Subject: Camera inspection machine for small moulded parts

Hello,

Our moulding group needs an automatic CCD camera inspection machine, ten a year, for its plants. Today people check flat plastic parts of 30 x 8 x 3 mm, about a gram each, by eye, and they miss faults late in the shift.

The machine must check each part's outline, its upper face for surface flaws, and one long edge. Operators load at least 140 parts at a time in trays. Good parts go back into those trays. Doubtful ones, seldom more than a dozen between tray changes, go into separate trays of the same kind for our recheck bench. Rejects go, without scratches, to a 450 mm high bin behind the machine. One part every eight seconds is enough. A pair of loaded trays may weigh 5 kg, and a part's holder must bear a 50 N push by hand.

Part versions change. We want to re-aim some views from the screen and refocus without dismantling anything. Please keep one place free for a later inspection.

We have a space 2.2 m wide, 2.3 m deep and 1.6 m high, doors shut and bin not counted. The machine goes in by crane and must stay under 1,000 kg. We supply 230 V single phase at 40 A, with 4.5 kW planned for it, and air at 5 bar. The hall reaches 30 °C. The electrics must follow EN 60204-1. We put our own fence around the machine, and its gate switch must join your stop circuit. No part or moving head may drop after a stop or when the air fails.

This is mid-priced production equipment: spend on what affects the inspection, not on looks. We understand that you have a general machine shop with welding, sheet metal and coating, and suppliers for castings, mouldings, extrusions, gears, printed parts, circuit boards and standard automation parts.

Regards,
Production engineering

**Design reasoning**

**What the brief means in numbers**

A one-gram part needs almost no force. The hard parts are placing it repeatably, seeing it from several sides and sorting it three ways. The structural loads are 50 N on a tray carrier and 50 N on a part's nest. At ten machines a year, a part used eight times comes to 80 pieces, so I avoid tooling and patterns.

**Eight places around one part path**

1. **A dial, not a line.** Loading, five views, a spare place and sorting make eight stops. On a radius of 333 mm, neighbouring nests are 255 mm apart, which leaves room for 100 mm lenses. A line at that pitch, with a 492 mm tray carrier at its end, is 7 x 255 + 492 = 2,277 mm long. That takes all but 23 mm of the 2.3 m depth, with no room for end drives, and its pallets would still need a way back.

2. **The order of stops.** A part enters at 90°. It passes cameras at 135° and 180°, the spare station at 225°, the side camera at 270° and two more cameras at 315° and 0°. At 45° the gantry removes it if it hasn't passed. Otherwise it returns to 90° and goes back to its tray.

3. **A cam indexer.** It locates all eight nests mechanically at each dwell. The 780 x 30 mm aluminium dial weighs about 38 kg, so its inertia is ½ x 38 x 0.39² = 2.9 kg m², or about 3.2 with hub and nests. A 45° move in 0.5 s on a modified-sine cam peaks at 5.53 x 0.785 / 0.5² = 17 rad/s². That needs 56 N m, and the indexer gives 120 N m.

4. **Nests that forgive the picker.** The part has 0.15 mm of play a side. A 30° flare, 1.2 mm deep, adds 0.69 mm, so the nest catches a part 0.84 mm off. Six small fingers hold it over a 15 x 36 mm window, so a backlight sees its corners. Two dowels locate each nest and its insert.

**Trays that move under simple pickers**

5. **Crossed slides.** An XY picker over fixed trays would carry hoses and lifts across a pocket field of 391 x 240 mm. I move the trays instead. Each carrier holds two trays of 78 pockets, 156 in all.

6. **Wide slides built from parts.** At full travel the carrier's edge stands 443 mm from the lower slide's axis. Of the rails, 110 mm apart, the nearer one takes 50 x (443 + 55) / 110 = 226 N from the 50 N there, with guide blocks rated 3.72 kN. A bought 86 mm module has a much narrower base. A 400 W servo on a 10 mm lead gives 700 N. An estimated 30 kg at 5 m/s² needs 150 N. Spinning up the 2.4 kg screw takes about 370 N more, which the servo's 2,100 N peak covers. The 25 mm screw is far stronger than this duty needs, which I accept; all four slides share its support and nut.

7. **An air-driven twin handler for good parts.** It needs only two places, 250 mm apart, so a rodless cylinder and absorbers replace a servo. The front foot of its beam stands where head 1 stops for the nest. At 500 mm/s, one 3 J absorber stops (3 - 100 x 0.006) x 2 / 0.5² = 19 kg, more than I estimate for the moving heads. Head 1 reaches five of the 13 pocket columns. Head 2, with two pickers, exchanges parts with the far ones.

8. **A servo gantry for the rest.** It travels 392 mm, from the 45° nest over the reject opening to the right trays. A swivel turns the part 45° to suit the pockets. Tray pockets lie 25 mm below the nests, so the gantry and head 1 lift in two strokes of 25 mm. Head 2 works only over the trays; it has the same cylinder, set to 36 mm. A 7 mm cup at 60 kPa vacuum holds 38 x 0.06 = 2.3 N, against 0.01 N of part weight.

9. **Rejects.** A 40° chute with a foam pad leads to a belt whose top is 592 mm above the floor. Crowned rollers keep the belt central, and jack screws tension it.

**Cameras that can be re-aimed**

10. Two telecentric cameras work with backlights for the outline, and two look through coaxial lights at the surface. The side camera sees the long edge, except low down behind two nest fingers. Each upright camera slides 110 mm on a steel dovetail, by a rack and a pinion turned with a 5 mm key. A stop screw keeps a loosened ring light at least 8 mm above the part. The left, side and spare stations have servo traverses of 128, 128 and 98 mm.

**A stiff deck on an imperfect frame**

11. The deck is 20 mm steel, about 420 kg. Aluminium of equal stiffness would be 29 mm thick and save half of that, but the mass limit allows steel, which costs less. The frame is welded 40 x 2 mm tube. The deck's screws float 3 mm in their lugs, so weld error doesn't have to match the drilled holes.

**Stopping and power**

12. A stop cuts the belt and dumps the air at once. Spring rod locks hold the lifts, and check valves keep the cups' vacuum. Half a second later, torque goes off all nine motor converters. The 230 V gear has its own closed bay behind a locked door; controls and air are behind the other.

**Making**

- Frame: sawn tube, drilled in jigs, welded, then powder coated.
- Deck: laser-cut plate, ground on both faces, drilled, reamed and tapped; the seats are masked for painting.
- Panels, control box and chute: 1.5 mm steel, laser-cut and folded. Slots and shims take up frame error.
- Dial, slide bases and carriers: 6061-T6 aluminium plate, milled or routed and anodised.
- Slide walls: sawn bar; foot, rail seat and 1.5 mm shoulder are milled.
- Nests: turned, then milled. Inserts: milled and hard anodised against wear.
- Camera bars: C45 with milled dovetail and cut rack; brass pinions are hobbed.
- Trays: routed acetal, with a slotted pin hole that lets them grow.
- Bought: indexer, servos, ball screws, rails, modules, cylinders, optics and electrics.

**Assembly and service**

1. Weld and coat the frame; fit the front panel, bay fittings and gear plates; lower the deck.
2. Fit the gantry posts, indexer and dial, then the control box.
3. Add camera stands, stations and tray stages.
4. Fit the twin handler, level it with its rear shim and set head 1 over the nest; then fit the gantry.
5. Slide in chute and conveyor from the rear, close the panels, then wire and pipe. Four energy chains carry the leads of the upper slides and the two handlers; those of the tray stages bend to 63 mm, nine cable diameters.

A pilot and a dowel bring a removed dial back to its place. Side and rear panels come off from outside.

**Check against the brief**

- Ten a year: met; no piece needs dedicated moulds or dies.
- Space: met, at 1.91 x 2.01 x 1.45 m over switch, motors, buttons, extended bin stopper and fully raised cameras.
- Mass: about 850 kg estimated; to be weighed. On two diagonal eye bolts with slings at 60°, each takes 850 / 2 / sin 60° = 491 kg, or 1,000 / 2 / sin 60° = 577 kg at the mass limit. M16 eye bolts, allowed 500 kg each, would serve only up to 866 kg, and the mass is only an estimate. The deck's four lifting threads and their plugs are therefore M20, for eye bolts allowed 860 kg each.
- 140 parts a load: met, 156. Far pockets cost an extra stage move.
- A dozen doubtful parts: met, but only 15 right-hand pockets are in reach, because two posts limit that stage.
- Outline, face and edge views: provided, except at the nest's fingers. Four hide 3 mm of outline each from the backlight, and the outer two of these also hide the lower 2 mm of the long edge behind them. The two end fingers clear the part by only 0.15 mm, and one that the part touches hides 3 mm more. This stays open: the insert's fingers must be moved or reshaped, or the moulding group must name places that need no check. Fault detection to be tested.
- Eight seconds a part: to be tested. Handler 1.0 s, lifts 1.5 s and dial 0.5 s add up to 3.0 s before acceleration, settling and stage moves.
- 5 kg on a carrier: met; 50 N at its long end bends the plate about 0.14 mm, counting only the 144 mm width over the saddle: 50 x 192³ / (3 x 69,000 x 12,000). The stress there is 50 x 192 / 2,400 = 4 N/mm², against a yield strength of about 240.
- 50 N on a nest: to be tested. It puts 50 x 0.333 = 17 N m of tilting moment on the indexer's output bearing, whose rating its maker must still give.
- Re-aiming, refocusing and a free place: met; two of the five cameras re-aim from the screen.
- Bin: met; the lowest piece at the belt's end is 530 mm up. Whether rejects arrive there without scratches is to be tested.
- Supply: 29.8 A with everything at rated current, within 40 A. Nine 400 W motors and the 350 W supply make 3.95 kW before losses; the 4.5 kW is to be measured. Air at 5 bar: the cylinders' forces are stated at that pressure, but air use and the pressure left after the air unit are still to be worked out.
- 30 °C hall: 250 W of losses in 60 m³/h of air add about 13 K in the bay, which makes 43 °C. The drives' permitted air temperature must be compared with that before release, and the rise is to be tested.
- EN 60204-1, fence circuit, safe stop, and holding parts and heads without air: provided for, to be tested. The twin handler has no lock along its travel and may coast to its absorbers.
- Price: not costed.

The upper motors of the right and rear tray stages stand 180 and 199 mm outside the cabinet and move, so the machine must not run without the fence.

design.py (build123d, millimetres) builds the pieces and their assembly, and ends with product, the parts list, where each made piece names the folder of its shop programs. Its other words: bodies: what moves as one, the first standing still; joins: how the copies of a body hold; joints: a tree, each at 0 in the pose drawn; stops: copies that meet at the end of a range; couples: gears, screws, belts and cables; cables: drawn only; order: each copy with the way it comes from, and how far; show: about six seconds of the product at work; yearly: how many are made in a year; spec: the ratings, loads, sizes and flows of such a product; drives: what moves each axis; tools: tool points with their payload. Part 1 of 6:

FILE: design.py
"""CCD vision inspection machine: an eight-nest dial, camera stands, two tray stages, two handlers and an outfeed belt."""
import math
from contextlib import contextmanager

from build123d import *


UP, DOWN, XP, XM, YP, YM = (0, 0, 1), (0, 0, -1), (1, 0, 0), (-1, 0, 0), (0, 1, 0), (0, -1, 0)
CUT = Mode.SUBTRACT
HERE = Location()

# ISO metric threads, clearance holes and counterbores. Screws in tapped metal go in with medium thread locker
PITCH = {3: 0.5, 4: 0.7, 5: 0.8, 6: 1, 8: 1.25, 10: 1.5, 20: 2.5}
TAP_DRILL = {3: 2.5, 4: 3.3, 5: 4.2, 6: 5, 8: 6.8, 10: 8.5, 20: 17.5}
CLEARANCE = {3: 3.4, 4: 4.5, 5: 5.5, 6: 6.6, 8: 9, 10: 11}
COUNTERBORE = {3: 6.5, 4: 8, 5: 10, 6: 11, 8: 15}
CAP_HEAD = {3: (5.5, 2.5), 4: (7, 3), 5: (8.5, 4), 6: (10, 5), 8: (13, 6)}  # ISO 4762: head, key
BUTTON_HEAD = {3: (5.7, 1.65, 2), 4: (7.6, 2.2, 2.5), 5: (9.5, 2.75, 3)}  # ISO 7380: head, height, key
HEXAGON_HEAD = {5: (8, 3.5)}  # across flats, height
SCREW_STANDARDS = {"Cap": "ISO4762", "Button": "ISO7380", "Hexagon": "ISO4017"}
WASHER = {4: (4.3, 9, 0.8), 5: (5.3, 10, 1), 6: (6.4, 12, 1.6), 8: (8.4, 16, 1.6)}  # ISO 7089
OVERSIZE = {4: 5.6, 6: 8.4, 8: 11}  # holes under washers, which let a piece be set 0.8 mm or more each way
LARGE_WASHER = {6: (6.4, 20, 1.5), 8: (8.4, 24, 2)}
FRAME_ERROR = 3  # of the welded frame; a screw under a large washer floats so far each way in its hole
LEAD_IN, SEAT_LEAD_IN = 0.5, 0.3
SHEET, PRESS = 1.5, 0.02

ALU, ALU_SHEET, STEEL, STEEL_SHEET, ACETAL = "aluminium 6061-T6", "aluminium 5052-H32", "mild steel S235", "steel DC01", "acetal (POM)"
WHITE, GREY, BLACK = "#f1edf2 anodised", "#8a888c anodised", "#1e1e20 anodised"
FRAME_WHITE, TEAL = "#f1edf2 paint", "#0f7676 paint"


def mid(size, centre=0):
    return centre - size / 2, centre + size / 2


def pm(v):
    return -v, v


def grid(xs, ys, zs):
    """All points of a pattern; a single number stands for one row."""
    xs, ys, zs = (v if isinstance(v, (tuple, list)) else (v,) for v in (xs, ys, zs))
    return [(x, y, z) for x in xs for y in ys for z in zs]


def row(count, pitch, centre=0):
    return [centre + (k - (count - 1) / 2) * pitch for k in range(count)]


def polar(radius, angle, z=0):
    return radius * math.cos(math.radians(angle)), radius * math.sin(math.radians(angle)), z


def at(x=0, y=0, z=0, turn=0):
    return Location((x, y, z), (0, 0, turn))


def facing(origin, z_dir, x_dir=None):
    return Plane(origin, x_dir=x_dir, z_dir=z_dir).location


def upright(origin, inward):
    """The place of a wall: its z points inward and its y up."""
    return facing(origin, inward, Vector(UP).cross(Vector(inward)))


def spot(place, point):
    return tuple(round(v, 4) for v in (place * Pos(*point)).position)


def heading(place, way):
    return tuple(round(v, 6) for v in (place * Pos(*way)).position - place.position)


def along(point, way, length):
    return tuple(p + w * length for p, w in zip(point, way))


def against(way):
    return tuple(-w for w in way)


def thread(male, d, pitch, start, way, length):
    return {"male": male, "d": d, "pitch": pitch, "from": list(start), "to": list(along(start, way, length))}


class Screws:
    """A screwed joint. Its points lie in the face where the pieces meet; the screws go in along way, clamp grip, and sit sunk under the surface."""

    def __init__(self, d, length, way, points, grip, sunk=0, head="Cap", washer=False, floats=False):
        self.d, self.length, self.way, self.points, self.grip, self.sunk, self.head, self.floats = d, length, way, points, grip, sunk, head, floats
        self.name, self.washer = f"{head} screw M{d}x{length}", LARGE_WASHER[d][2] if floats else WASHER[d][2] if washer else 0
        self.hole = d + 2 * FRAME_ERROR if floats else (OVERSIZE if washer else CLEARANCE)[d]
        self.depth = math.ceil(2 * (length - grip - self.washer + 1.5 * PITCH[d])) / 2

    def moved(self, place):
        return Screws(self.d, self.length, heading(place, self.way), [spot(place, p) for p in self.points], self.grip, self.sunk, self.head, self.washer, self.floats)

    def only(self, *points):
        return Screws(self.d, self.length, self.way, points, self.grip, self.sunk, self.head, self.washer, self.floats)

    def seen_from(self, place):
        return self.moved(place.inverse())

    def threads(self, depth=None):
        return [thread(False, self.d, PITCH[self.d], p, self.way, depth or self.depth) for p in self.points]


# Cabinet
WIDTH, DEPTH, FRAME_H, GUARD_H = 1700, 1650, 688, 960
TUBE, TUBE_WALL, TUBE_R = 40, 2, 3
IN_X, IN_Y = WIDTH / 2 - TUBE, DEPTH / 2 - TUBE
POST_X, POST_Y = IN_X + TUBE / 2, IN_Y + TUBE / 2
DECK_T = 20
DECK_Z = FRAME_H + DECK_T
GUARD_Y = 285  # where the guard's side returns begin
GUARD_L = IN_Y - GUARD_Y
SILL_L = GUARD_L - TUBE  # the deck's two rear edge strips are welded to the frame, so that the deck can go in
SILL_Y = IN_Y - SILL_L / 2
CROSS_Y = (-200, 370, 710)  # cross members
LUG, LUG_T = 40, 8  # lugs for the deck's screws
LUGS = [*grid(pm(IN_X - LUG / 2), (-700, 100, 600), FRAME_H), (-100, CROSS_Y[0] + (TUBE + LUG) / 2, FRAME_H), (-100, CROSS_Y[2] - (TUBE + LUG) / 2, FRAME_H)]
DECK_SCREWS = Screws(8, 20, UP, LUGS, LUG_T, floats=True)
DECK_GAP = FRAME_ERROR + 3  # to sills, posts and guard rail: room for the frame's error and for its fillet welds
DECK_IN_X = IN_X - DECK_GAP
DECK_NOTCH_X, DECK_NOTCH = (270, -725), 40
DROP_X, DROP_Y = (196, 331), (93, 228)  # the opening over the belt
DECK_GRIND = 0.5  # ground off each face
# The finished machine hangs on four eye bolts DIN 580 M20, in free places about its centre of mass, with slings at 60 deg or steeper. Flush plugs close the holes
LIFTING_EYES, EYE_PLUG = grid(pm(740), pm(520), DECK_Z), (20, 20)
BUMPER, BUMPER_X = (170, 10, 8), (97, -757)
RIVET_HOLE, RIVET_HEAD = 6, 1  # M4 blind rivet nuts give the tubes their threads
PANEL_SHIM, PANEL_GAP, PANEL_SLOT = 1, 2, 10  # gaps, slots and stick-on shims chosen at fitting take up the welded frame's error
OPENING_H = FRAME_H - 2 * (TUBE + RIVET_HEAD)
PANEL_H, PANEL_Z, PANEL_LIP, PANEL_HOLE = OPENING_H - 2 * PANEL_SHIM, FRAME_H / 2, 20, 12
LONG_HOLES, PIVOT_Y, GUARD_HOLES = (-760, -640, 640, 760), -745, pm(150)  # a key reaches the front panel's screws through the doors
REAR_PANEL_H, REAR_LIP, REAR_LIFT, BELT_NOTCH_X, BELT_NOTCH_Z = 570, 15, 6, (60, 422), 528
# The side and rear panels come off from outside. Their screws go into lugs that reach round their flanges; a template of the panel sets the lugs for welding
PANEL_LUG_T, LUG_FOOT, LUG_CLEAR, LUG_RIM = 10, (PANEL_LIP + 3, TUBE - TUBE_R), 7, 6
SIDE_SCREW_IN, REAR_SCREW_IN, REAR_SCREW_DEEP = 13, 19, 9  # from the rail or post, and from the skin
MARK_X, MARK_D = pm(268), 5  # small holes in the panels
FRONT_MARK_Z, REAR_MARK_Z = (284, 408), (248, 368)
DOOR_Y, FAN_PANEL_Y, PIVOT, PIVOT_WASHER, DOOR_PLAY = (-782, 34), (37, IN_Y - PANEL_GAP), (6, 5), 1.6, 1
DOOR_H = OPENING_H - 2 * PIVOT_WASHER - DOOR_PLAY
DOOR_Z = PANEL_Z - DOOR_PLAY / 2
PULL, PULL_Y, PULL_Z = (36, 108), -25, 326
LOCK_Y, LOCK_D, LOCK_SQUARE, TONGUE, TONGUE_Z = -40, 14, 8, (75, 18, 3), PANEL_LIP + 0.3  # key lock in each pull; its tongue turns behind the next panel's flange
TONGUE_SCREW = Screws(4, 10, DOWN, [(0, LOCK_Y, TONGUE_Z)], TONGUE[2], washer=True)
LOCK_UNIT = "recessed snap-in pull 36 x 108 with quarter-turn key lock, keyed alike"
FAN, FAN_T, FAN_HOLES, FAN_Y, FAN_Z = 120, 38, 105, 135, 237
CATCH, CATCH_EAR, CATCH_PITCH, CATCH_SLOT_Y, CATCH_Y, KEEPER = (46, 14, 13), 3, 35, 7.4, -60, 20  # magnetic door catch
CATCHES = {side: facing((side * (WIDTH / 2 - SHEET - KEEPER), CATCH_Y, FRAME_H - TUBE - KEEPER), DOWN, (0, -side, 0)) for side in pm(1)}
STUD_L, STUD_FLANGE, EYE_T, EYE_L, EYE_Z = 12, 1, 0.8, 21, 3.3  # M5 earth studs
FRAME_STUD, DECK_STUD = facing((-250, CROSS_Y[0], FRAME_H - TUBE), DOWN, YM), facing((-200, -450, FRAME_H), DOWN, YM)


def lip_screws(xs, heights):
    """Screws through a panel's top and bottom flanges, in the panel's coordinates."""
    return [Screws(4, 16, YP if h > 0 else YM, grid(xs, h, PANEL_HOLE), SHEET, head="Button") for h in heights]


FAN_PANEL_MID, DOOR_MID = sum(FAN_PANEL_Y) / 2, sum(DOOR_Y) / 2
GUARD_PANEL_H = GUARD_H - TUBE - DECK_Z - 2 * (RIVET_HEAD + PANEL_SHIM)
FRONT_SCREWS = lip_screws(LONG_HOLES, pm(PANEL_H / 2))
SIDE_SCREWS = Screws(4, 10, UP, grid(pm(165), pm(FRAME_H / 2 - TUBE - SIDE_SCREW_IN), SHEET), SHEET, head="Button", washer=True)
GUARD_SCREWS = lip_screws(GUARD_HOLES, pm(GUARD_PANEL_H / 2))
REAR_PANEL_Z, REAR_HALF = TUBE + PANEL_GAP + REAR_PANEL_H / 2, IN_X - PANEL_GAP
# The rear panel drops over the heads of two screws in the bottom rail, and is screwed down through its top flange
REAR_PEGS, PEG_SLOT = Screws(4, 12, YM, grid(LONG_HOLES[1:3], TUBE + RIVET_HEAD - REAR_PANEL_Z, PANEL_HOLE), 0), (7.5, 14)
REAR_SCREWS = Screws(4, 10, YM, grid(pm(IN_X - REAR_SCREW_IN), REAR_PANEL_H / 2 - SHEET, REAR_SCREW_DEEP), SHEET, head="Button")
FAN_AT = (FAN_PANEL_MID - FAN_Y, FAN_Z - PANEL_Z, SHEET)
FAN_SCREWS = Screws(4, 10, UP, grid(mid(FAN_HOLES), mid(FAN_HOLES), 0), SHEET, head="Button")
CATCH_SCREWS = Screws(3, 8, DOWN, grid(mid(CATCH_PITCH), CATCH_SLOT_Y, 0), CATCH_EAR)
PIVOT_SCREW = Screws(4, 16, DOWN, [(0, 0, 0)], PIVOT[1], head="Button")
MAINS_AT, AIR_AT, SWITCH_AT, GLAND_D = (-310, -220, 0), (-120, -220, 0), (-310, 250, 0), 25  # inlets and main switch in the left panel
SWITCH_BLOCK, SWITCH_UNIT = (60, 70, 75), "main switch 230 V 40 A, two poles, red and yellow handle for three padlocks, 22 mm centre fixing"
SIDE_PANELS = {side: upright((side * WIDTH / 2, FAN_PANEL_MID, PANEL_Z), (-side, 0, 0)) for side in pm(1)}
LEFT_PANEL, REAR_PANEL = SIDE_PANELS[-1], upright((0, DEPTH / 2, REAR_PANEL_Z), YM)
GUSSET, GUSSET_AT = (40, 3), facing((SHEET - WIDTH / 2, 730, 593), YM, XP)  # inside the left panel

# Dial
DIAL_X, DIAL_Y, DIAL_Z, DIAL_D, DIAL_T = -195, -107, 900, 780, 30
NESTS, NEST_R, NEST_D, NEST_T = 8, 333, 100, 10
NEST_ANGLES = [360 / NESTS * k for k in range(NESTS)]
NEST_PILOT, NEST_PILOT_L, NEST_PLAY = 44, 4, 0.3  # the pilot leads the nest onto its dowel holes
NEST_DOWEL, NEST_DOWELS, NEST_DOWEL_DEEP = (3, 20), grid(0, pm(26.5), 0), 6  # pressed into the nest, they locate it on the dial and the insert on it
PART, PART_R = (8, 30, 3), 2.5
INSERT, INSERT_POCKET = (30, 62, 5), 2
WINDOW, WINDOW_R = (15, 36), 2  # larger than the part, so that the backlights and the side camera see its corners
FINGER_W, FINGER_Y, FINGER_TIP, FINGER_BACK = 3, pm(8), 2.6, 9  # six fingers hold the part in the window
PART_PLAY, TRAY_PLAY, FLARE, INSERT_LEAD, TRAY_LEAD = 0.15, 0.3, 30, 1.2, 1.5  # the nest is closer than the tray, and both flare at the mouth
TAG, TAG_R = (45, 18, 6), 233
PART_Z = DIAL_Z + NEST_T + INSERT[2] - INSERT_POCKET
NEST_SCREWS = Screws(3, 20, DOWN, grid(pm(10), pm(25), 0), NEST_T + 2, 3)
# Cam indexer and hub under the dial
INDEXER = at(DIAL_X, DIAL_Y, DECK_Z, 135)
INDEX_X, INDEX_W, INDEX_H, INDEX_FOOT = (-85, 140), 170, 130, 14
CAM_X, CAM_Z, CAM_SHAFT, FOLLOWER_R = 80, 65, 25, 57
HUB_D, HUB_T, HUB_PILOT = 360, 20, 50
HUB_Z = DIAL_Z - DIAL_T - HUB_T - DECK_Z
INDEX_SCREWS = Screws(8, 25, DOWN, grid((-70, 0), pm(96), 0) + grid(150, pm(60), 0), INDEX_FOOT)
TURRET_SCREWS = Screws(8, 20, DOWN, [polar(50, 60 * k) for k in range(6)], 11, 9)
HUB_SCREWS = Screws(8, 25, UP, [polar(167, 90 * k, HUB_T) for k in range(4)], 11, 9)
HUB_DOWEL, DIAL_DOWEL_AT, TURRET_DOWEL_AT = (8, 20), polar(150, 45, HUB_T), polar(50, 30)  # dowels clock indexer to deck, hub to turret and dial to hub
INDEX_DOWELS, DIAL_RECESS, DIAL_SLOT = grid(-35, pm(96), 0), 8, (8.02, 14, 12)
DIAL_MOTOR_SCREWS = Screws(8, 25, YM, grid(mid(94, CAM_X), INDEX_W / 2, mid(94, CAM_Z)), 12)
INDEXER_UNIT = "globoidal cam index gearbox, 8 stops, 80 mm centres, 120 N m, with dwell switch"
DIAL_MOTOR_UNIT = "hollow shaft brake gear motor 3 x 230 V 400 W, 20 to 1"

# Servo, 60 mm flange
SERVO, SERVO_L, SERVO_FLANGE, SERVO_PILOT, SERVO_SHAFT, SERVO_SHAFT_L = 60, 92, 7, 50, 14, 30
SERVO_SCREWS = Screws(5, 16, XP, [(0, *polar(35, 45 + 90 * k)[:2]) for k in range(4)], SERVO_FLANGE)
SERVO_UNIT = "AC servo motor 60 mm, 230 V 400 W, 1.27 N m, 3000 rpm, 17-bit absolute encoder"
LEAD, THRUST, PEAK_THRUST = 10, 700, 2100  # 1.27 N m on a lead of 10
# Profile rail, miniature 12, long blocks
RAIL_W, RAIL_H, GUIDE_H, GUIDE_W, GUIDE_L, GUIDE_HOLES, RAIL_PITCH = 12, 8, 13, 27, 45, 20, 25
RAIL_UNIT = "profile rail and carriage miniature 12, long, cut to length, 3.72 kN"
GUIDE_POINTS = grid(mid(GUIDE_HOLES), mid(GUIDE_HOLES), GUIDE_H)


def rail_screws(xs):
    return Screws(3, 10, DOWN, grid(xs, 0, 0), 3.5, 4.5)


def guide_screws(thick):
    return Screws(3, 8, DOWN, GUIDE_POINTS, 5, thick - 5)


# Tray slides: x runs from the base's motor end toward its tail
SLIDE_W, SLIDE_T, WALL_T, WALL_H, TONGUE_W, TONGUE_L, MOTOR_PLATE_T, MOTOR_PLATE_H = 125, 8, 15, 50, 80, 92, 10, 82
WALL_Y, WALL_Z, SCREW_Z = (SLIDE_W - WALL_T) / 2, SLIDE_T + WALL_H, 42
SADDLE, SADDLE_Z, SADDLE_GUIDES = (120, 144, 12), WALL_Z + GUIDE_H, pm(35)
SLIDE_H = SADDLE_Z + SADDLE[2]
SUPPORT_L, SUPPORT_SPACER, TAIL_T, TAIL_W, TAIL_H, TAIL_END, TAIL_BEARING = 35, 8, 23, 44, 102, 28, 32
BALL_D, FIXED_JOURNAL, JOURNAL, DRIVE_END, NUT_BLOCK = 25, 20, 15, 17, (40, 64, 14)
NUT_D, NUT_L, NUT_FLANGE, NUT_FLOAT = 40, 85, (62, 48, 12), 0.4  # nut 25 x 10; it finds the screw's axis in its block before it is tightened
RAIL_SHOULDER, WALL_DOWEL = 1.5, (4, 12)  # the rails lie against milled shoulders, and the walls are dowelled
END_BUFFER = (24, 50, 9.5)  # under the screw at each end of the travel
BUFFER_SCREWS = Screws(5, 12, DOWN, grid(15, pm(15), 0), 4.5, 5)
CROSS_X = 296  # where the upper slide crosses the lower
SADDLE_POINTS = grid(pm(30), pm(30), SLIDE_H)


class Slide:
    def __init__(self, name, length, saddle, rail_start, rail_holes, mounts, sensors, spans, limit):
        self.name, self.length, self.saddle, self.sensors, self.spans, self.limit = name, length, saddle, sensors, spans, limit
        self.dowels = grid((45, length - 45), 0, SLIDE_T)
        self.rail = (rail_start, length - 5)
        self.tail = length - TAIL_END
        self.rail_screws = rail_screws(rail_holes)
        self.mount_screws = Screws(5, 16, DOWN, grid(mounts, pm(30), 0), SLIDE_T)
        self.wall_screws = Screws(4, 12, UP, grid(row(4, (length - 40) // 3, length / 2), 0, SLIDE_T), 3.5, 4.5)
        self.tail_screws = Screws(4, 12, UP, grid(self.tail + TAIL_T / 2, pm(14), SLIDE_T), 3.5, 4.5)
        self.unit = f"ball screw and nut 25 x 10, thread {self.tail - SUPPORT_L - SUPPORT_SPACER} long, 29 kN"

    def buffer(self, end):
        """The place of the buffer that the nut block meets at that end of a range."""
        return at(self.saddle + end + math.copysign(NUT_BLOCK[0] / 2, end), 0, SLIDE_T, 180 * (end < 0))

    def sensed(self, stage):
        return (*self.sensors, self.limit) if stage == "right tray" else self.sensors


# The guard post and the gantry post stand in the right stage's field: a limit switch and a buffer end each of its travels short of them
LOWER = Slide("Lower", 670, 108, 22, (33, *[108 + 100 * k for k in range(6)], 658), (200, 410, 620), (112, 478), {"right tray": (-25, 180), "rear tray": (-25, 450)}, 345)
UPPER = Slide("Upper", 520, 415, 40, (65, 140, 240, 340, 415, 490), mid(60, CROSS_X), (380,), {"right tray": (-60, 14), "rear tray": (-310, 14)}, 298)
STAGES = {"right tray": at(550, -71, DECK_Z, 90), "rear tray": at(87, 544, DECK_Z, 180)}
CROSSED = at(LOWER.saddle, -CROSS_X, SLIDE_H, 90)
SUPPORT_SCREWS = Screws(8, 50, DOWN, grid((8, 27), pm(35), SLIDE_T), 41.5, 8.5)  # BK20: axis 34 high, holes 70 x 19
MOTOR_PLATE_SCREWS = Screws(4, 12, UP, grid(MOTOR_PLATE_T / 2 - TONGUE_L, pm(34), SLIDE_T), 3.5, 4.5)
NUT_SCREWS = Screws(6, 20, XP, [(-NUT_BLOCK[0] / 2, y, SCREW_Z + z) for y, z, _ in (polar(25.5, 45 + 90 * k) for k in range(4))], NUT_FLANGE[2])
NUT_BLOCK_SCREWS = Screws(5, 16, DOWN, grid(pm(11), pm(26), SADDLE_Z), 6.5, 5.5)
SADDLE_SCREWS = [guide_screws(SADDLE[2]).moved(at(x, y, WALL_Z)) for x in SADDLE_GUIDES for y in pm(WALL_Y)]
SENSOR_SCREWS = Screws(3, 8, YM, grid(0, WALL_T / 2, (30, 42)), 2)
SLIDE_MOTOR = at(-TONGUE_L, 0, SCREW_Z)
SUPPORT_UNIT = "fixed support unit BK20, paired angular contact bearings and lock nut"
# Carrier and trays, from the middle of the upper saddle
CARRIER_X, CARRIER_W, CARRIER_T, FENCE, FENCE_GAP = (-252, 61), 492, 10, (12, 10), 1
TRAY, TRAY_LUG, TRAY_POCKET = (284, 212, 7), 3, 3
TRAY_AT = [(CARRIER_X[1] - FENCE[0] - FENCE_GAP - TRAY[0] / 2, y) for y in pm(FENCE[0] / 2 + FENCE_GAP + TRAY[1] / 2)]
POCKET_PITCH = 33
POCKET_X, POCKET_Y = row(13, 20), row(6, POCKET_PITCH)
TRAY_PIN, TRAY_PINS = (4, 17), grid(pm(135), 0, 0)
PIN_NOSE, PIN_HOLE, PIN_SLOT, PIN_SINK = 3.5, 4.2, 6, 1  # pointed pins find countersunk holes from 2.5 mm aside
CARRIER_SCREWS = Screws(5, 12, DOWN, grid(pm(30), pm(30), 0), 4.5, 5.5)
FENCE_SCREWS = Screws(4, 10, UP, grid(CARRIER_X[1] - FENCE[0] / 2, row(3, 220), CARRIER_T), 5.5, 4.5)
DIVIDER_L = CARRIER_X[1] - FENCE[0] - CARRIER_X[0]
DIVIDER_AT = at(CARRIER_X[0] + DIVIDER_L / 2, 0, CARRIER_T + FENCE[1] / 2)
FENCE_AT = at(CARRIER_X[1] - FENCE[0] / 2, 0, CARRIER_T + FENCE[1] / 2, 90)
DIVIDER_SCREWS = Screws(4, 10, UP, grid((-230, 25), 0, CARRIER_T), 5.5, 4.5)

# Camera stands: x runs from the column's back toward the dial, z from the deck
STAND_W, COLUMN_T, COLUMN_TOP, SHORT_TOP, BAR_TOP, LENS_X = 60, 15, 487, 251, 617, 182
RIB_Y, RIB_H = (9, 17), 3
BAR_W, BAR_H, DOVETAIL, NOTCH_H, DOVETAIL_ROOT, PLAY = 14, 11, 60, 4.8, 4, 0.05
LEAN, LIP_H, GROOVE_H, FOOT_GROOVE_H = 1 / math.tan(math.radians(DOVETAIL)), NOTCH_H + 0.2, BAR_H + 0.03, BAR_H + 0.2
PAD_D, PAD_END, KNOB_L = 4.9, 13.5, 20  # each knob presses a brass pad on a flank, which draws the dovetail shut


def flank(height):
    """The dovetail's half width at a height above its face."""
    return DOVETAIL_ROOT + (height - NOTCH_H) * LEAN


BASE_L, LONG_BASE_L, BASE_W, BASE_H, FOOT_L, FOOT_H = 130, 245, 58, 14, 66, 28
FOOT_Z = BASE_H + FOOT_H
SLIDER_T, SLIDER_H, KNOB_H = 34, 46, 8
ARM_X, ARM_T, PLATE_T, PLATE_TOP, CAMERA_BLOCK = (COLUMN_T + SLIDER_T, 126), 18, 15, 643, (26.5, 69)
CAMERA_SLIDER_Z, LIGHT_SLIDER_Z, BACKLIGHT_SLIDER_Z, SPARE_SLIDER_Z = 457, 249, 115, (72, 194)
CAMERA, CAMERA_L, CAMERA_Z, BLOCK_Z = 29, 42, 572, 601
PLATE_FACE = ARM_X[1] + PLATE_T
LENS_D, LENS_BOTTOM, C_MOUNT, C_PITCH = 100, 348, 25.4, 0.794  # C-mount, 1 inch x 32
LIGHT_PLATE, LIGHT_X, LIGHT_HOLE = (218, 84, 10), LENS_X, 40
CAMERA_RANGE = (-10, 100)
BAR_HOLES, SHORT_BAR_HOLES = (62, 169, 287, 405), (62, 169)
BAR_TOP_HOLE = 475  # holds the bar where it leaves the column
# A pinion in each camera slider, turned with a 5 mm key, runs on a rack on the bar's face
MODULE, PINION_TEETH, BACKLASH, RACK_W, RACK_H, RACK_Z, RACK_GAPS = 0.5, 22, 0.08, 6, 2.5, (429, 558), range(-8, 71)
PINION_R, RACK_PITCH_X = MODULE * PINION_TEETH / 2, COLUMN_T + BAR_H + RACK_H - MODULE
PINION_BORE, PINION_D, PINION_FACE, PINION_L, PINION_KEY, PINION_SOCKET = 12, 11.95, 8, 33.9, 5, 6
PINION_NECK = (9.5, 8)  # room for the hob to run out
PINION_AT = (RACK_PITCH_X + PINION_R, -PINION_FACE / 2, -12)
PINION_KEEPER = Screws(4, 8, YM, [(PINION_AT[0] + 9.5, STAND_W / 2, PINION_AT[2])], 0, head="Button", washer=True)


def bar_screws(heights):
    return Screws(4, 16, XP, grid(COLUMN_T, 0, heights), 10, 5)


def base_screws(length):
    return Screws(5, 16, DOWN, grid((8, length / 2, length - 8), pm(23.5), 0), 8, 6)


STAND_SCREWS = Screws(5, 16, DOWN, grid((8, BASE_L - 8), pm(23.5), 0), 8, 6)
CORNER_SCREWS = STAND_SCREWS.only(*base_screws(LONG_BASE_L).points[2:])  # its outer end overhangs the deck
FOOT_SCREWS = Screws(5, 30, UP, grid(0, pm(23.5), FOOT_H), 22, 6)
ARM_SCREWS = Screws(4, 20, XP, grid(ARM_X[0], pm(23.5), 0), 10, SLIDER_T - 10)  # sunk past the knob
PLATE_SCREWS = Screws(5, 20, XM, grid(ARM_X[1], pm(20), 0), 9, 6)
BLOCK_SCREWS = Screws(5, 25, XP, grid(PLATE_FACE, pm(20), 0), PLATE_T)
CAMERA_SCREWS = Screws(3, 12, XP, grid(-CAMERA / 2, 0, (11, 33)), 8)
LENS_SCREWS = Screws(5, 25, XP, grid(PLATE_FACE, 0, mid(156, CAMERA_SLIDER_Z)), PLATE_T)
LIGHT_SCREWS = Screws(3, 12, DOWN, grid(0, pm(28), 0), 6.5, 3.5)
BACKLIGHT_SCREWS = Screws(3, 16, UP, grid(pm(27), 0, 0), LIGHT_PLATE[2])
STROBE_SCREWS = Screws(4, 40, DOWN, [(68, -10, 0), (108, 10, 0)], 32, 4)
BAR_STOPS = Screws(4, 8, XM, grid(COLUMN_T + BAR_H, 0, (CAMERA_SLIDER_Z + CAMERA_RANGE[0] - (SLIDER_H + CAP_HEAD[4][0]) / 2, CAMERA_SLIDER_Z + CAMERA_RANGE[1] + (SLIDER_H + CAP_HEAD[4][0]) / 2)), 0, washer=True)
LIGHT_DROP = 10  # a loosened ring light sinks so far, to a stop screw, and stays 8 above the part
LIGHT_STOP = BAR_STOPS.only((COLUMN_T + BAR_H, 0, LIGHT_SLIDER_Z - LIGHT_DROP - (SLIDER_H + CAP_HEAD[4][0]) / 2))
CUBE_W, CUBE_WINDOW = 44, (17, 38)  # wide enough along the part for the lens to see all of it
FOOT_KNOB = (12, 0, KNOB_H)
FOOT_AT = at(COLUMN_T / 2, 0, BASE_H)
BASE_AT = at(COLUMN_T / 2 - BASE_L / 2)
CAMERA_AT = at(LENS_X, 0, CAMERA_Z)


def stand_at(nest, skew=0):
    """A stand whose lens is over the nest at that angle."""
    return at(DIAL_X, DIAL_Y, DECK_Z, nest) * at(NEST_R, turn=180 + skew) * at(-LENS_X)


FIXED_STANDS = {"rear": stand_at(135, 11.5), "front": stand_at(315), "right": stand_at(0)}
CORNER_RAIL = at(-846, -769, DECK_Z, 45)

# Ball screw modules: x runs from the motor's face, z from the back to the carriage's top
class Module:
    def __init__(self, name, width, high, axis, coupler, length, carriage, holes_at, mounts):
        self.name, self.width, self.high, self.axis, self.coupler, self.length, self.carriage = name, width, high, axis, coupler, length, carriage
        self.carriage_points = grid(holes_at, pm(width / 2 - 6.5), high)
        self.back_points = grid(mounts, pm(15), 0)
        self.unit = f"ball screw module {width} wide, 12 x 10, {length} long, with cover strip, end buffers and switches"


STAND_MOUNTS, HANGER_PITCH = (138, 200), 28
SMALL = Module("Station", 60, 38, 19, 50, 275, 56, pm(15), [x for stand in STAND_MOUNTS for x in mid(HANGER_PITCH, stand)])
LARGE = Module("Gantry", 86, 58, 31, 77, 592, 90, (-35, -15), (130, 330, 450))
# Stations: the carriage is bolted to a bracket, and the module travels with the stand; x runs from the module's back toward the dial
HANG, STATION_GAP, HANGER_X, HANGER_LIP, HANGER_W = 2, 14, (-36, -20), 10, 44
BRACKET_W, BRACKET_T, BRACKET_FOOT, BRACKET_FOOT_T = 108, 12, 44, 10
LOW_AXIS, HIGH_AXIS = 97, 172
BRACKET_DECK_SCREWS = Screws(6, 20, DOWN, grid(-SMALL.high - 30, pm(38), 0), BRACKET_FOOT_T)
BRACKET_SCREWS = Screws(5, 12, XP, grid(-SMALL.high, pm(15), pm(SMALL.width / 2 - 6.5)), 6, 6)
HANGER_SCREWS = Screws(5, 10, XM, grid(0, mid(HANGER_PITCH), pm(15)), 4.5, 5.5)
HANGER_BASE_SCREWS = Screws(5, 20, XP, grid(HANGER_X[1], row(3, 15), HANG + BASE_H / 2), 10.5, 5.5)
# The left stand's base also runs on a rail of its own, under the stand's centre of mass
SHOE_X, SHOE_LEG, SHOE_T, STATION_RAIL = (HANGER_X[1] + BASE_L, 150), 10, 8, (-60, 135)
STATION_RAIL_AT, STATION_RAIL_SCREWS = at(135, turn=90), rail_screws((-50, 50, 75, 125))
SHOE_SCREWS = Screws(4, 12, XM, grid(SHOE_X[0], row(3, 15), 8.5), 5.5, 4.5)
SHOE_GUIDE_SCREWS = guide_screws(SHOE_T).moved(STATION_RAIL_AT)
HEAD_AT = at(COLUMN_T / 2, 0, SHORT_TOP + FOOT_H) * Rot(180, 0, 0)
STATIONS = {  # place, height of the module, the stand's and the carriage's distance from the motor, range
    "left": (stand_at(180) * at(-STATION_GAP), HIGH_AXIS, STAND_MOUNTS[1], 215, (-20, 108)),
    "corner": (stand_at(225) * at(-STATION_GAP), LOW_AXIS, STAND_MOUNTS[0], 167, (-38, 60)),  # a long buffer keeps its motor off the side station
    "side": (at(-268, -708, DECK_Z, 90), LOW_AXIS, STAND_MOUNTS[0], 167, (-68, 60)),
}
# Side camera and its light on two handwheel stages
LIFT_X, LIFT_TOP, LIFT_W, LIFT_T, LIFT_CARRIAGE, LIFT_Z, LIFT_RANGE = (36, 168), 285, 42, 24, (58, 62), (148, 161), (-50, 20)
LIFT_UNIT = "lead screw stage 42 x 285 with handwheel, lead 2, self-locking"
SIDE_Y, SHELF_T, SIDE_PLATE_T = -73, 8, 10
LIFT_SIDE = -LIFT_T / 2 - 7  # middle of the carriage's front plate
SHELF_SCREWS = Screws(4, 16, UP, grid(pm(20), LIFT_SIDE, 0), SHELF_T)
SIDE_CAMERA = facing((LIFT_CARRIAGE[0] / 2, SIDE_Y, CAMERA / 2), XM, UP)
SIDE_PLATE_SCREWS = Screws(4, 12, XP, grid(-LIFT_CARRIAGE[0] / 2, LIFT_SIDE, (15, 30)), 5.5, 4.5)
SIDE_LIGHT = facing((-LIFT_CARRIAGE[0] / 2, SIDE_Y, CAMERA / 2 + LIFT_Z[0] - LIFT_Z[1]), XM, UP)
SIDE_LIGHT_SCREWS = Screws(3, 12, DOWN, [polar(33, 45 + 90 * k) for k in range(4)], 6.5, 3.5)

# Pickers: the origin is the middle of the block's top
PICKER, CUP_L, LONG_CUP_L, PICKER_SIDE = (24, 38, 24), 21, 54, (12, -16)
CRADLE_X, CRADLE_W, CRADLE_H, CRADLE_T, GUSSET_T = (-30, 20), 42, 45, 6, 4
PICKER_SCREWS = Screws(4, 12, DOWN, grid(0, pm(12), 0), CRADLE_T, washer=True)
CRADLE_SCREWS = Screws(4, 12, XM, grid(CRADLE_X[0], pm(7), 30), CRADLE_T, washer=True)
PAIR_PITCH = 2 * POCKET_PITCH  # from the second head's picker to its twin
PAIR_GAP = PAIR_PITCH - PICKER[0]
PAIR_SCREWS = Screws(4, 75, XM, [(PICKER[0] / 2, PICKER_SIDE[0], PICKER_SIDE[1])], PAIR_PITCH)
SWIVEL_UNIT = "rotary air actuator, vane with hollow shaft M5, stops set to 45 deg, 0.15 N m at 5 bar"  # turns a part from its nest to the trays' pockets
SWIVEL_RANGE, SWIVEL_PROUD, SWIVEL_PORTS = (-45, 0), 0.5, grid(PICKER[0] / 2, pm(13), -14)
# Gantry, in the machine's coordinates
GANTRY_POST_X, GANTRY_POST_W, GANTRY_POST_Y, GANTRY_FOOT_Y, GANTRY_FOOT_H, GANTRY_TOP = (126, 777), 54, (300, 330), 240, 30, 1078
GANTRY_BEAM_X, GANTRY_BEAM_Y, GANTRY_BEAM_H, GANTRY_Z = (66, DECK_IN_X), (288, GANTRY_POST_Y[0]), 82, 1038
GANTRY = facing((658, GANTRY_BEAM_Y[0], GANTRY_Z), YM, XM)
GANTRY_CARRIAGE, GANTRY_RANGE, GANTRY_LIFT, GANTRY_PICKER_Z = 523, (0, 392), (-50, 0), 986
GANTRY_POST_SCREWS = Screws(8, 35, UP, grid(0, (262, 315), DECK_Z), DECK_T)
GANTRY_BEAM_SCREWS = Screws(6, 16, YP, grid(pm(17), GANTRY_POST_Y[0], mid(50, GANTRY_Z)), 5.5, 6.5)
GANTRY_MODULE_SCREWS = Screws(5, 12, UP, LARGE.back_points, 6.5, 5.5).moved(GANTRY)
HEAD_PLATE_X, HEAD_PLATE_Y = (88, 182), (218, GANTRY_BEAM_Y[0] - LARGE.high)
HEAD_PLATE_SCREWS = Screws(5, 12, DOWN, LARGE.carriage_points, 6, 6).moved(GANTRY * at(GANTRY_CARRIAGE))
AIR_SLIDE_X, AIR_SLIDE_Y, AIR_SLIDE_Z, AIR_TABLE_Y, AIR_TABLE_Z = (90, 140), (184, HEAD_PLATE_Y[0]), (1005, 1136), 170, (1005, 1110)
AIR_SLIDE_MID = sum(AIR_SLIDE_X) / 2
AIR_SLIDE_UNIT = "three-position air cylinder with slide table, twin bore 16, strokes 25 + 25, with spring-applied rod lock and switches, 200 N at 5 bar"
AIR_SLIDE_SCREWS = Screws(5, 12, YM, grid(AIR_SLIDE_MID, HEAD_PLATE_Y[0], mid(40, GANTRY_Z)), 6, 6)
TOOL_PLATE_Y = (158, AIR_TABLE_Y)
TOOL_PLATE_SCREWS = Screws(4, 12, YP, grid(mid(30, AIR_SLIDE_MID), AIR_TABLE_Y, (1035, 1060)), 7, 5)
GANTRY_PICKER = at(DIAL_X + polar(NEST_R, 45)[0], TOOL_PLATE_Y[0] + CRADLE_X[0], GANTRY_PICKER_Z, -90)
SIDE_ARM_X, SIDE_ARM_Y, SIDE_ARM_Z = (AIR_SLIDE_X[1], AIR_SLIDE_X[1] + 10), (82, AIR_TABLE_Y), (990, 1014)
SIDE_ARM_SCREWS = Screws(4, 16, XM, grid(SIDE_ARM_X[0], sum(TOOL_PLATE_Y) / 2, (996, 1008)), 10)
SIDE_PICKER = at(SIDE_ARM_X[0] - PICKER[0] / 2, 105, GANTRY_PICKER_Z + LONG_CUP_L - CUP_L)
SIDE_PICKER_SCREWS = [Screws(4, 20, XM, [(PICKER[0] / 2, *PICKER_SIDE)], 10), Screws(4, 30, XP, [(PICKER[0] / 2, -PICKER_SIDE[0], PICKER_SIDE[1])], PICKER[0])]
# Twin handler, in the machine's x and z; a head's y counts from its middle
TWIN_X, TWIN_Y, TWIN_Z, TWIN_RAIL_Z, HEAD_Y, TWIN_RANGE, HEAD_RANGES = (-293, -283), (277, 806), (GUARD_H + FRAME_ERROR + 1, 1044), (985, 1035), (305, 500), (0, 250), ((-26, 24), (-12, 24))
TWIN_MID_X, END_T, END_BACK, END_TOP = sum(TWIN_X) / 2, 10, -310, 1078
BRACE, BRACE_Y, BRACE_X = 25, 305, (-DECK_IN_X, -275)  # it stands on the deck alone, clear of the frame
BRACE_POST_X = (BRACE_X[0] + BRACE / 2, -309)
BRACE_FOOT_SCREWS = Screws(8, 35, UP, grid(BRACE_POST_X, BRACE_Y, DECK_Z), DECK_T)
BRACE_SCREWS = Screws(6, 30, DOWN, grid(BRACE_POST_X, BRACE_Y, GUARD_H - BRACE), 18, 7)
# The beam hangs on two feet, on the brace and on a pad on the guard rail, and comes back to them on dowels. The feet float on their screws
# until the head is set over the nest, and a shim under the rear one levels the beam
BEAM_FOOT_X, BEAM_FOOT_W, BEAM_FOOT_T, BEAM_FOOT_H = (-360, TWIN_X[0] - 12), 24, 8, 70
RAIL_PAD_X, RAIL_PAD_Y, RAIL_PAD_T, FOOT_SHIM = (BEAM_FOOT_X[0], END_BACK - FRAME_ERROR - 1), (IN_Y, IN_Y + 30), 12, FRAME_ERROR
REAR_FOOT_Y = TWIN_Y[1] - 1 - BEAM_FOOT_W / 2
BEAM_FEET = [at(0, BRACE_Y, GUARD_H), at(0, REAR_FOOT_Y, GUARD_H + RAIL_PAD_T + FOOT_SHIM)]
BEAM_FOOT_SCREWS = Screws(6, 20, DOWN, grid(mid(22, -337), 0, 0), BEAM_FOOT_T, floats=True)
TWIN_SCREWS = Screws(5, 20, XP, grid(TWIN_X[0], 0, (27, 62)), TWIN_X[0] - BEAM_FOOT_X[1])
TWIN_DOWEL, TWIN_DOWEL_AT = (6, 20), (TWIN_X[1], 0, 39)
TWIN_RAIL, TWIN_RAIL_SCREWS = (TWIN_Y[0] + 3, TWIN_Y[1] - 2), rail_screws(row(5, 100, 550))
TWIN_RAILS = [facing((TWIN_X[1], 0, z), XP, YP) for z in TWIN_RAIL_Z]
END_SCREWS = [Screws(5, 16, way, grid(TWIN_MID_X, y, (992, 1025)), 4.5, 5.5) for way, y in ((YP, TWIN_Y[0]), (YM, TWIN_Y[1]))]
RODLESS, RODLESS_SLIDER, RODLESS_Y = (-293, 1060), (30, 60), 402  # rodless cylinder under the clear cover
RODLESS_UNIT = "rodless air cylinder, magnetic, bore 16, stroke 450, with end cushions and two switches, 100 N at 5 bar"
ABSORBER_X, ABSORBER_Z, ABSORBER_REACH, ABSORBER_THREAD = -266, (977, 1022), 16, (8, 1)  # M8 x 1, as miniature absorbers have
FRONT_ABSORBER = (-277.5, TWIN_Y[0], sum(TWIN_RAIL_Z) / 2)  # damps the handler at the nest and sets its place there
TWIN_LAND, TWIN_HOLES, TWIN_HOLE_Z = 1, (*row(4, 30, 593), 677), 1005  # the rails lie against a milled land between them
STRIP_T, STRIP_WEB, STRIP_SLOT = 2, 34, 5  # a web down the cover's back keeps it straight, and slots at its rear end let it grow
STRIP_X = (END_BACK - 1 - STRIP_T, -272)
STRIP_AT = facing((sum(STRIP_X) / 2, sum(TWIN_Y) / 2, END_TOP + STRIP_T), DOWN, XP)
STRIP_SCREWS = Screws(3, 8, DOWN, grid((-302, -279), (TWIN_Y[0] - END_T / 2, TWIN_Y[1] + END_T / 2), END_TOP), STRIP_T, head="Button")
TROLLEY_X, TROLLEY_W, TROLLEY_Z = (TWIN_X[1] + GUIDE_H, -262), 80, (965, 1066)
TIE_X, TIE_Z = (RODLESS[0] + RODLESS_SLIDER[0] / 2, TROLLEY_X[0]), (1052, 1066)
TIE_Y = (HEAD_Y[0] - 20, HEAD_Y[1] + 20)
STRIKER = (11, 2 * (HEAD_Y[0] - TWIN_Y[0] - ABSORBER_REACH), 16)
STRIKER_SCREWS = Screws(4, 12, XM, grid(TROLLEY_X[0], pm(6), FRONT_ABSORBER[2]), 3.5, 4.5)
TIE_SCREWS = Screws(4, 8, XM, grid(TIE_X[0], mid(36, RODLESS_Y), sum(TIE_Z) / 2), 3.5, 4.5)
TROLLEY_TIE_SCREWS = Screws(4, 10, XM, grid(TROLLEY_X[0], pm(12), sum(TIE_Z) / 2), 3.5, 4.5)
TROLLEY_GUIDE_SCREWS = [guide_screws(TROLLEY_X[1] - TROLLEY_X[0]).moved(r) for r in TWIN_RAILS]
HEAD_X, HEAD_W, HEAD_Z, HEAD_T, HEAD_ROOF = (TROLLEY_X[1], -204.5), 68, (975, 1104), 8, 10
HEAD_FACE = HEAD_X[0] + HEAD_T
HEAD_SCREWS = Screws(4, 10, XM, grid(HEAD_X[0], pm(27), (985, 1050)), 3.5, 4.5)
HEAD_RAIL, HEAD_RAIL_SCREWS, HEAD_GUIDE_Z = (980, 1092), rail_screws((995, 1070)), 1030
HEAD_RAIL_AT = facing((HEAD_FACE, 0, 0), XP, UP)
RAM_X, RAM_W, RAM_Z, RAM_LUG, CYLINDER_X = (HEAD_FACE + GUIDE_H, -233), 30, (982, 1062), 14, -218
RAM_SCREWS = guide_screws(RAM_X[1] - RAM_X[0]).moved(HEAD_RAIL_AT * at(HEAD_GUIDE_Z))
CYLINDER_UNIT = "three-position air cylinder 20, strokes 25 + 25, with spring-applied rod lock, stroke adjuster and switches, 130 N at 5 bar"
CYLINDER_PORTS, AIR_SLIDE_PORTS = (11, 52, 94), row(3, 13, AIR_SLIDE_MID)
ROD_LOCK_PORT, SLIDE_LOCK_PORT = (0, 13, CYLINDER_PORTS[0]), (AIR_SLIDE_MID, AIR_SLIDE_Y[0] + 7, AIR_SLIDE_Z[1])  # air frees the rod locks
REACH_X, REACH_Y, REACH_Z = (RAM_X[1], DIAL_X + CRADLE_X[0]), (-100, 22), (965, 1000)
REACH_SCREWS = Screws(4, 10, XM, grid(RAM_X[1], pm(9), 992), 3.5, 4.5)
HEAD_PICKERS = [at(DIAL_X, DIAL_Y + NEST_R - HEAD_Y[0], 962), at(DIAL_X, 0, 948)]
COVER_Z, COVER_FRONT, COVER_GAP = (986, 1106), -201, 45
COVER_AT = upright((COVER_FRONT, 0, sum(COVER_Z) / 2), XM)
COVER_SCREWS = [Screws(3, 6, way, grid(HEAD_X[0] + HEAD_T / 2, -way[1] * HEAD_W / 2, (1005, 1085)), SHEET, head="Button") for way in (YP, YM)]

# Outfeed belt: the origin is midway between the rollers' axes
BELT_X, BELT_Y, BELT_Z, BELT_W, BELT_T, ROLLER_D, ROLLER_Y = 230, 540, 565, 284, 2, 50, 580
BELT = at(BELT_X, BELT_Y, BELT_Z)
BEAM_X, BEAM_Z, BEAM_END, LAP = (144, 164), (-15, 25), 551, 70
TAKE_UP, CROWN, CROWN_L = 6, 0.5, 70  # each roller moves so far each way, 1% of the belt in all; crowned rollers keep the belt in the middle
BLOCK_ROOT = BEAM_END - ROLLER_Y + TAKE_UP
ROLLER_BEARING, ROLLER_JOURNAL, ROLLER_COLLAR, JOURNAL_L, FLAT, FLAT_L = 28, 12, 16, (10, 36), 5, 18
ROLLER_SEAT, ROLLER_TIP = ROLLER_JOURNAL + 0.01, ROLLER_JOURNAL - 0.04  # k5 under a bearing, which slips over the rest
BEAM_MID = sum(BEAM_X) / 2
STRAP_T, STRAP_L = 6, 93  # straps from the cross members
STRAP_SCREWS = Screws(6, 16, XM, grid(BEAM_X[1], [y - BELT_Y for y in CROSS_Y[1:]], 5), STRAP_T, washer=True)
LAP_SCREWS = Screws(5, 12, XM, grid(BEAM_MID, mid(28, BEAM_END - ROLLER_Y - LAP / 2), 0), 4.5, 5.5)
JACK, JACK_Y = (20, 12), BEAM_END - LAP - 11  # a jack screw under each end of each beam tensions and squares the roller
JACK_SCREWS = [Screws(5, 35, (0, end, 0), [(BEAM_X[1] - 5, end * (ROLLER_Y + BLOCK_ROOT - LAP - 35), BEAM_Z[0] - 5.5)], 0, head="Hexagon") for end in (1, -1)]
JACK_BLOCK_SCREWS = Screws(4, 16, UP, grid(BEAM_X[0] + 5.5, mid(10, JACK_Y), BEAM_Z[0]), 7.5, 4.5)
JACK_ENDS = (HERE, at(y=-2 * JACK_Y))
# A padded chute under the deck's opening, between two cheeks that reach down to the belt
CHEEK_L, CHEEK_Y, CHEEK_LIP, CHEEK_H = 280, 200, 22, FRAME_H - BELT_Z - ROLLER_D / 2 - BELT_T - 2
CHUTE_W, CHUTE_L, CHUTE_SLOPE, CHUTE_LIP, CHUTE_PAD = 265, 128, 40, 15, 5
CHUTE_AT = at(BELT_X, 80, FRAME_H - 8) * Rot(-CHUTE_SLOPE, 0, 0) * at(y=CHUTE_L / 2)

CHEEKS = [facing((BELT_X + side * (CHUTE_W + CHEEK_LIP) / 2, CHEEK_Y, FRAME_H), DOWN, (side, 0, 0)) for side in pm(1)]
CHEEK_SCREWS = Screws(5, 10, DOWN, grid(3, pm(110), 0), SHEET, head="Button")
BED_L, BED_T = 960, 2
BED_SCREWS = Screws(5, 10, XP, grid(BEAM_X[0], pm(250), 5), BED_T, head="Button")
BED_AT = at(z=ROLLER_D / 2) * Rot(0, 180, 0)
BELT_MOTOR_SCREWS = Screws(4, 50, XM, grid(BEAM_X[1], pm(18), pm(18)), 42)
BELT_MOTOR_UNIT = "hollow shaft gear motor 24 V 40 W, 64 rpm, D bore 12"
STOPPER_Y, STOPPER_X, STOPPER_Z = (387, 497), (189, 199, 244), (-35, 63)
STOPPER_MOUNT_SCREWS = Screws(5, 35, XM, grid(BEAM_X[1], (402, 474), 5), 27, 8)
STOPPER_SCREWS = Screws(5, 45, XM, grid(STOPPER_X[1], 445, (-22, 48)), 37, 8)
STOPPER_FACE, STOPPER_STROKE = STOPPER_Y[1] + 18, 30
FORK_SCREWS = Screws(5, 16, YM, grid(212, STOPPER_FACE, (-14, 40)), 8)
STOPPER_PORT_X, STOPPER_PORTS = 222, (412, 462)
STOPPER_UNIT = "guided air cylinder 25 x 30, 240 N at 5 bar"

# Control box
BOX_X, BOX_Y, BOX_H, BOX_LIP = (447, 837), (-821, -647), 442, 15
BOX_W, BOX_D = BOX_X[1] - BOX_X[0], BOX_Y[1] - BOX_Y[0] - SHEET
BOX_MID = (sum(BOX_X) / 2, BOX_Y[1] - BOX_D / 2, DECK_Z + BOX_H / 2)
BOX_FRONT = upright((BOX_MID[0], BOX_Y[0], BOX_MID[2]), YP)
BOX_FLOOR = at(*BOX_MID[:2], DECK_Z)
BOX_ROOF = at(*BOX_MID[:2], DECK_Z + BOX_H) * Rot(0, 180, 0)
BOX_WINDOWS = [((494, 682), (976, 1119)), ((499, 633), (805, 942)), ((711, 821), (1058, 1110)), ((772, 827), (970, 1032)), ((711, 762), (809, 875))]
BOX_HOLES = [(564, 950), (487, 874), (640, 874), (564, 798), (697, 839), (775, 839)]
BUTTON_X, BUTTON_Z, BUTTON_HOLE = (680, 738, 796), 935, 22.3
COUNTER, COUNTER_X, COUNTER_Z = 45, 732, 1003
LED_X, LED_Z, LEDS, LED_PITCH, BOARD, BOARD_HOLES, BOARD_GAP = 766, 1123, 6, 20, (132, 34, 1.6), 122, 10
BOARD_SOCKET, BOARD_SOCKET_H, LED_DROP = 9, 7, 5
BOARD_AT = facing((LED_X, BOX_Y[0] + BOARD_GAP + BOARD[2], LED_Z + LED_DROP), YM, XP)  # lamp board
BOARD_SCREWS = Screws(3, 6, UP, grid(mid(BOARD_HOLES), 0, BOARD[2]), BOARD[2], head="Button")
TOWER, TOWER_D, TOWER_POLE, TIER_H = (476, -694), 45, 50, 55
TOWER_PAD = (2 * (TOWER[0] - BOX_X[0] - SHEET), 50, 5)  # stiffens the roof under the pole
BOX_SCREWS = Screws(6, 12, DOWN, grid(mid(330, BOX_MID[0]), (-790, -700), DECK_Z), SHEET)
BOX_CATCH = at(570, BOX_Y[1] - SHEET - KEEPER, DECK_Z + SHEET + KEEPER, 180)
BOX_DOOR, BOX_DOOR_LIP = (BOX_W - 2 * BOX_LIP - 6, BOX_H - 2 * BOX_LIP - 6), 12
BOX_DOOR_AT = upright((BOX_MID[0], BOX_Y[1], BOX_MID[2]), YM)
LATCH, LATCH_AT = (28, 100), at(514 - BOX_MID[0], 920 - BOX_MID[2])
HINGE_AT = [(BOX_X[1] - BOX_LIP - 1.5, BOX_Y[1] + 3, z) for z in mid(300, BOX_MID[2])]
HINGE_UNIT = "weld-on leaf hinge 40 x 22"
SHELF_Y, SHELF_Z, SHELF_W, SHELF_BAR = -702, 933, 66, 5
DIMMER_AT = at(625, SHELF_Y, SHELF_Z + SHELF_BAR)
# The gear faces the two locked doors, on plates that also screen the belt's drive: 230 V behind the left door, 24 V and air behind the right
BACK_PLATE, PLATE_POST_X, PLATE_POST_Y, PLATE_Y, PLATE_Z, PLATE_HOLES = (770, 480, 5), 580, (TUBE / 2 - IN_Y, CROSS_Y[0] + TUBE), -395, 330, pm(200)
MAINS, CONTROL = pm(1)
PLATES = {side: upright((side * (PLATE_POST_X + TUBE / 2 + RIVET_HEAD + BACK_PLATE[2]), PLATE_Y, PLATE_Z), (side, 0, 0)) for side in (MAINS, CONTROL)}
BACK_SCREWS = {side: [Screws(4, 16, DOWN, grid(side * (y - PLATE_Y), PLATE_HOLES, -BACK_PLATE[2]), BACK_PLATE[2], head="Button") for y in PLATE_POST_Y] for side in PLATES}
# The 230 V gear has a bay of its own: a welded wall and floor shut it off, and the deck, which has no open hole there, is its roof
BAY_X, BAY_Y, BAY_H = TUBE / 2 - PLATE_POST_X, (SHEET + PANEL_GAP - DEPTH / 2, 160), FRAME_H - 2 * PANEL_GAP
BAY_MID = sum(BAY_Y) / 2
BAY_WALL = upright((BAY_X + SHEET, BAY_MID, PANEL_Z), XM)
# A filter fan blows in low at the bay's end, and the air leaves high at its front; every cable passes a membrane of the entry plate
VENT, VENT_GRILLE, BAY_FAN_DEEP = 125, 150, 60
BAY_FAN_AT, BAY_OUTLET_AT = upright((-660, BAY_Y[1], 150), YM), upright((BAY_X + SHEET, -660, 585), XM)
ENTRY, ENTRY_AT, BAY_CABLES = (200, 46), upright((BAY_X + SHEET, -465, 615), XM), 21
ENTRY_POINTS = grid(row(12, 16)[::-1], pm(10), 0)
DEVICE_FOOT = 3
DRIVE_X, DRIVE_Y = row(8, 55, 130), 125
DEVICES = {  # width, height, depth, plate, places
    "Servo drive": (42, 150, 130, MAINS, [(x, DRIVE_Y) for x in DRIVE_X]),
    "Inverter": (72, 140, 125, MAINS, [(-150, DRIVE_Y)]),
    "Power supply": (98, 160, 40, MAINS, [(-300, DRIVE_Y)]),
    "Mains filter": (70, 130, 60, MAINS, [(-300, -110)]),
    "Vision computer": (240, 150, 90, CONTROL, [(-200, DRIVE_Y)]),
    "Controller": (220, 100, 85, CONTROL, [(80, DRIVE_Y)]),
    "Valve island": (260, 90, 70, CONTROL, [(20, -160)]),
    "Air unit": (90, 150, 80, CONTROL, [(300, -120)]),
}
SOCKET_H, SOCKETS = 6, {"Servo drive": 5, "Inverter": 4, "Controller": 4, "Vision computer": 2, "Valve island": 2}
DIN_RAIL, DIN_AT = (560, 35, 7.5), {MAINS: (60, -110), CONTROL: (-60, -40)}  # top-hat rail EN 60715
DIN_SCREWS = Screws(4, 6, DOWN, grid(pm(265), 0, 0), 1, head="Button")
BREAKER = (36, 85, 70, MAINS)
DIN_GEAR = {"Terminal row": (180, 50, 45, CONTROL, [-150]), "Safety relay": (45, 99, 110, CONTROL, [-20]), "Belt driver": (35, 90, 70, CONTROL, [40]),
            "Earth terminals": (132, 55, 50, MAINS, [185]), "Contactor": (45, 77, 85, MAINS, [-110, -55]),
            "Supply breaker": (*BREAKER, [-165]), "Drive breaker": (*BREAKER, [0, 45, 90]), "Main breaker": (*BREAKER, [-220])}
TERMINAL_D = {MAINS: 6, CONTROL: 4}  # for 16 and 4 mm2


def device_screws(high):
    return Screws(4, 8, DOWN, grid(0, pm(high / 2 + 7), 0), DEVICE_FOOT)


DIMMER = (176, 54, 75)
DIMMER_SCREWS = device_screws(DIMMER[0]).moved(at(turn=90))
# Energy chains carry the leads to the upper slides and the handlers. An end bracket's origin is at its mouth, and the chain leaves toward -x
CHAIN_END, CHAIN_SIDE, CHAIN_SPARE, CHAIN_SHEET, CHAIN_SHELF = (30, 36, 20), 8, 10, 3, (210, 62, 26)
CHAIN_SCREWS = Screws(4, 6, DOWN, grid(CHAIN_END[0] / 2, pm(9), 0), 2, head="Button")
SHELF_END_X, SHELF_END_Y = CHAIN_SHELF[0] / 2 - CHAIN_END[0] - 4, 10
CHAIN_MID = (CHAIN_END[2] + CHAIN_SCREWS.grip) / 2  # of the leads over an end bracket's foot
CHAIN_SHELF_SCREWS = Screws(4, 10, YM, grid(pm(50), -CHAIN_SHELF[1] / 2, 16), CHAIN_SHEET, head="Button")
UNDER = Rot(180, 0, 0)
# A stage's chain bends to 9 diameters of its servo cable, so its moving end sits on a bracket beside the upper slide, under the carrier
STAGE_CHAIN_R, STAGE_CHAIN_Y, CHAIN_BRACKET = 63, -110, (44, 78, CHAIN_SHELF[2])
STAGE_CHAIN = at(LOWER.saddle - SLIDE_W / 2 - CHAIN_BRACKET[1] + 2, STAGE_CHAIN_Y, 2 * STAGE_CHAIN_R)
STAGE_ANCHORS = {name: at(STAGE_CHAIN.position.X + sum(span) / 2, STAGE_CHAIN_Y) for name, span in LOWER.spans.items()}
CHAIN_BRACKET_AT = at(CROSS_X + STAGE_CHAIN_Y, (SLIDE_W + CHAIN_BRACKET[1]) / 2, 2 * STAGE_CHAIN_R - SLIDE_H) * Rot(0, 180, 0)
CHAIN_BRACKET_SCREWS = Screws(5, 12, YM, grid(pm(12), -CHAIN_BRACKET[1] / 2, 16), CHAIN_SHEET)
GANTRY_ARM_Z, CHAIN_OFF = GANTRY_Z + LARGE.width / 2 + 1, CHAIN_SHELF[1] / 2 + SHELF_END_Y
GANTRY_CHAIN = at(215, GANTRY_BEAM_Y[1] + CHAIN_OFF, GANTRY_ARM_Z) * UNDER
GANTRY_SHELF = at(GANTRY_CHAIN.position.X + GANTRY_RANGE[1] / 2 - SHELF_END_X, GANTRY_BEAM_Y[1] + CHAIN_SHELF[1] / 2, 997)
GANTRY_ARM_SCREWS = Screws(4, 10, DOWN, grid(mid(30, AIR_SLIDE_MID), sum(HEAD_PLATE_Y) / 2, GANTRY_ARM_Z), CHAIN_SHEET, head="Button")
TWIN_CHAIN = at(TWIN_X[0] - CHAIN_OFF, HEAD_Y[1] + CHAIN_END[0] / 2, HEAD_Z[1], -90) * UNDER
TWIN_SHELF = at(TWIN_X[0] - CHAIN_SHELF[1] / 2, HEAD_Y[1] + 170, 1000, 90)
TWIN_ARM_SCREWS = Screws(4, 10, DOWN, grid(HEAD_X[0] + 13, pm(10), HEAD_Z[1]), CHAIN_SHEET, head="Button")
SHELF_ENDS = [at(0, SHELF_END_Y, CHAIN_SHEET, turn) * at(SHELF_END_X) for turn in (0, 180)]
# Holes in the deck
BUSH_D = 32
SERVO_LEAD, STAND_BUSH, CHAIN_BUSH, STATION_BUSH_Y = 15 - SERVO_L, (-25, -52, 0), (75, 0, 0), -150
STATION_BUSH_X = {"left": 190, "corner": 25, "side": 25}  # none lies over the 230 V bay
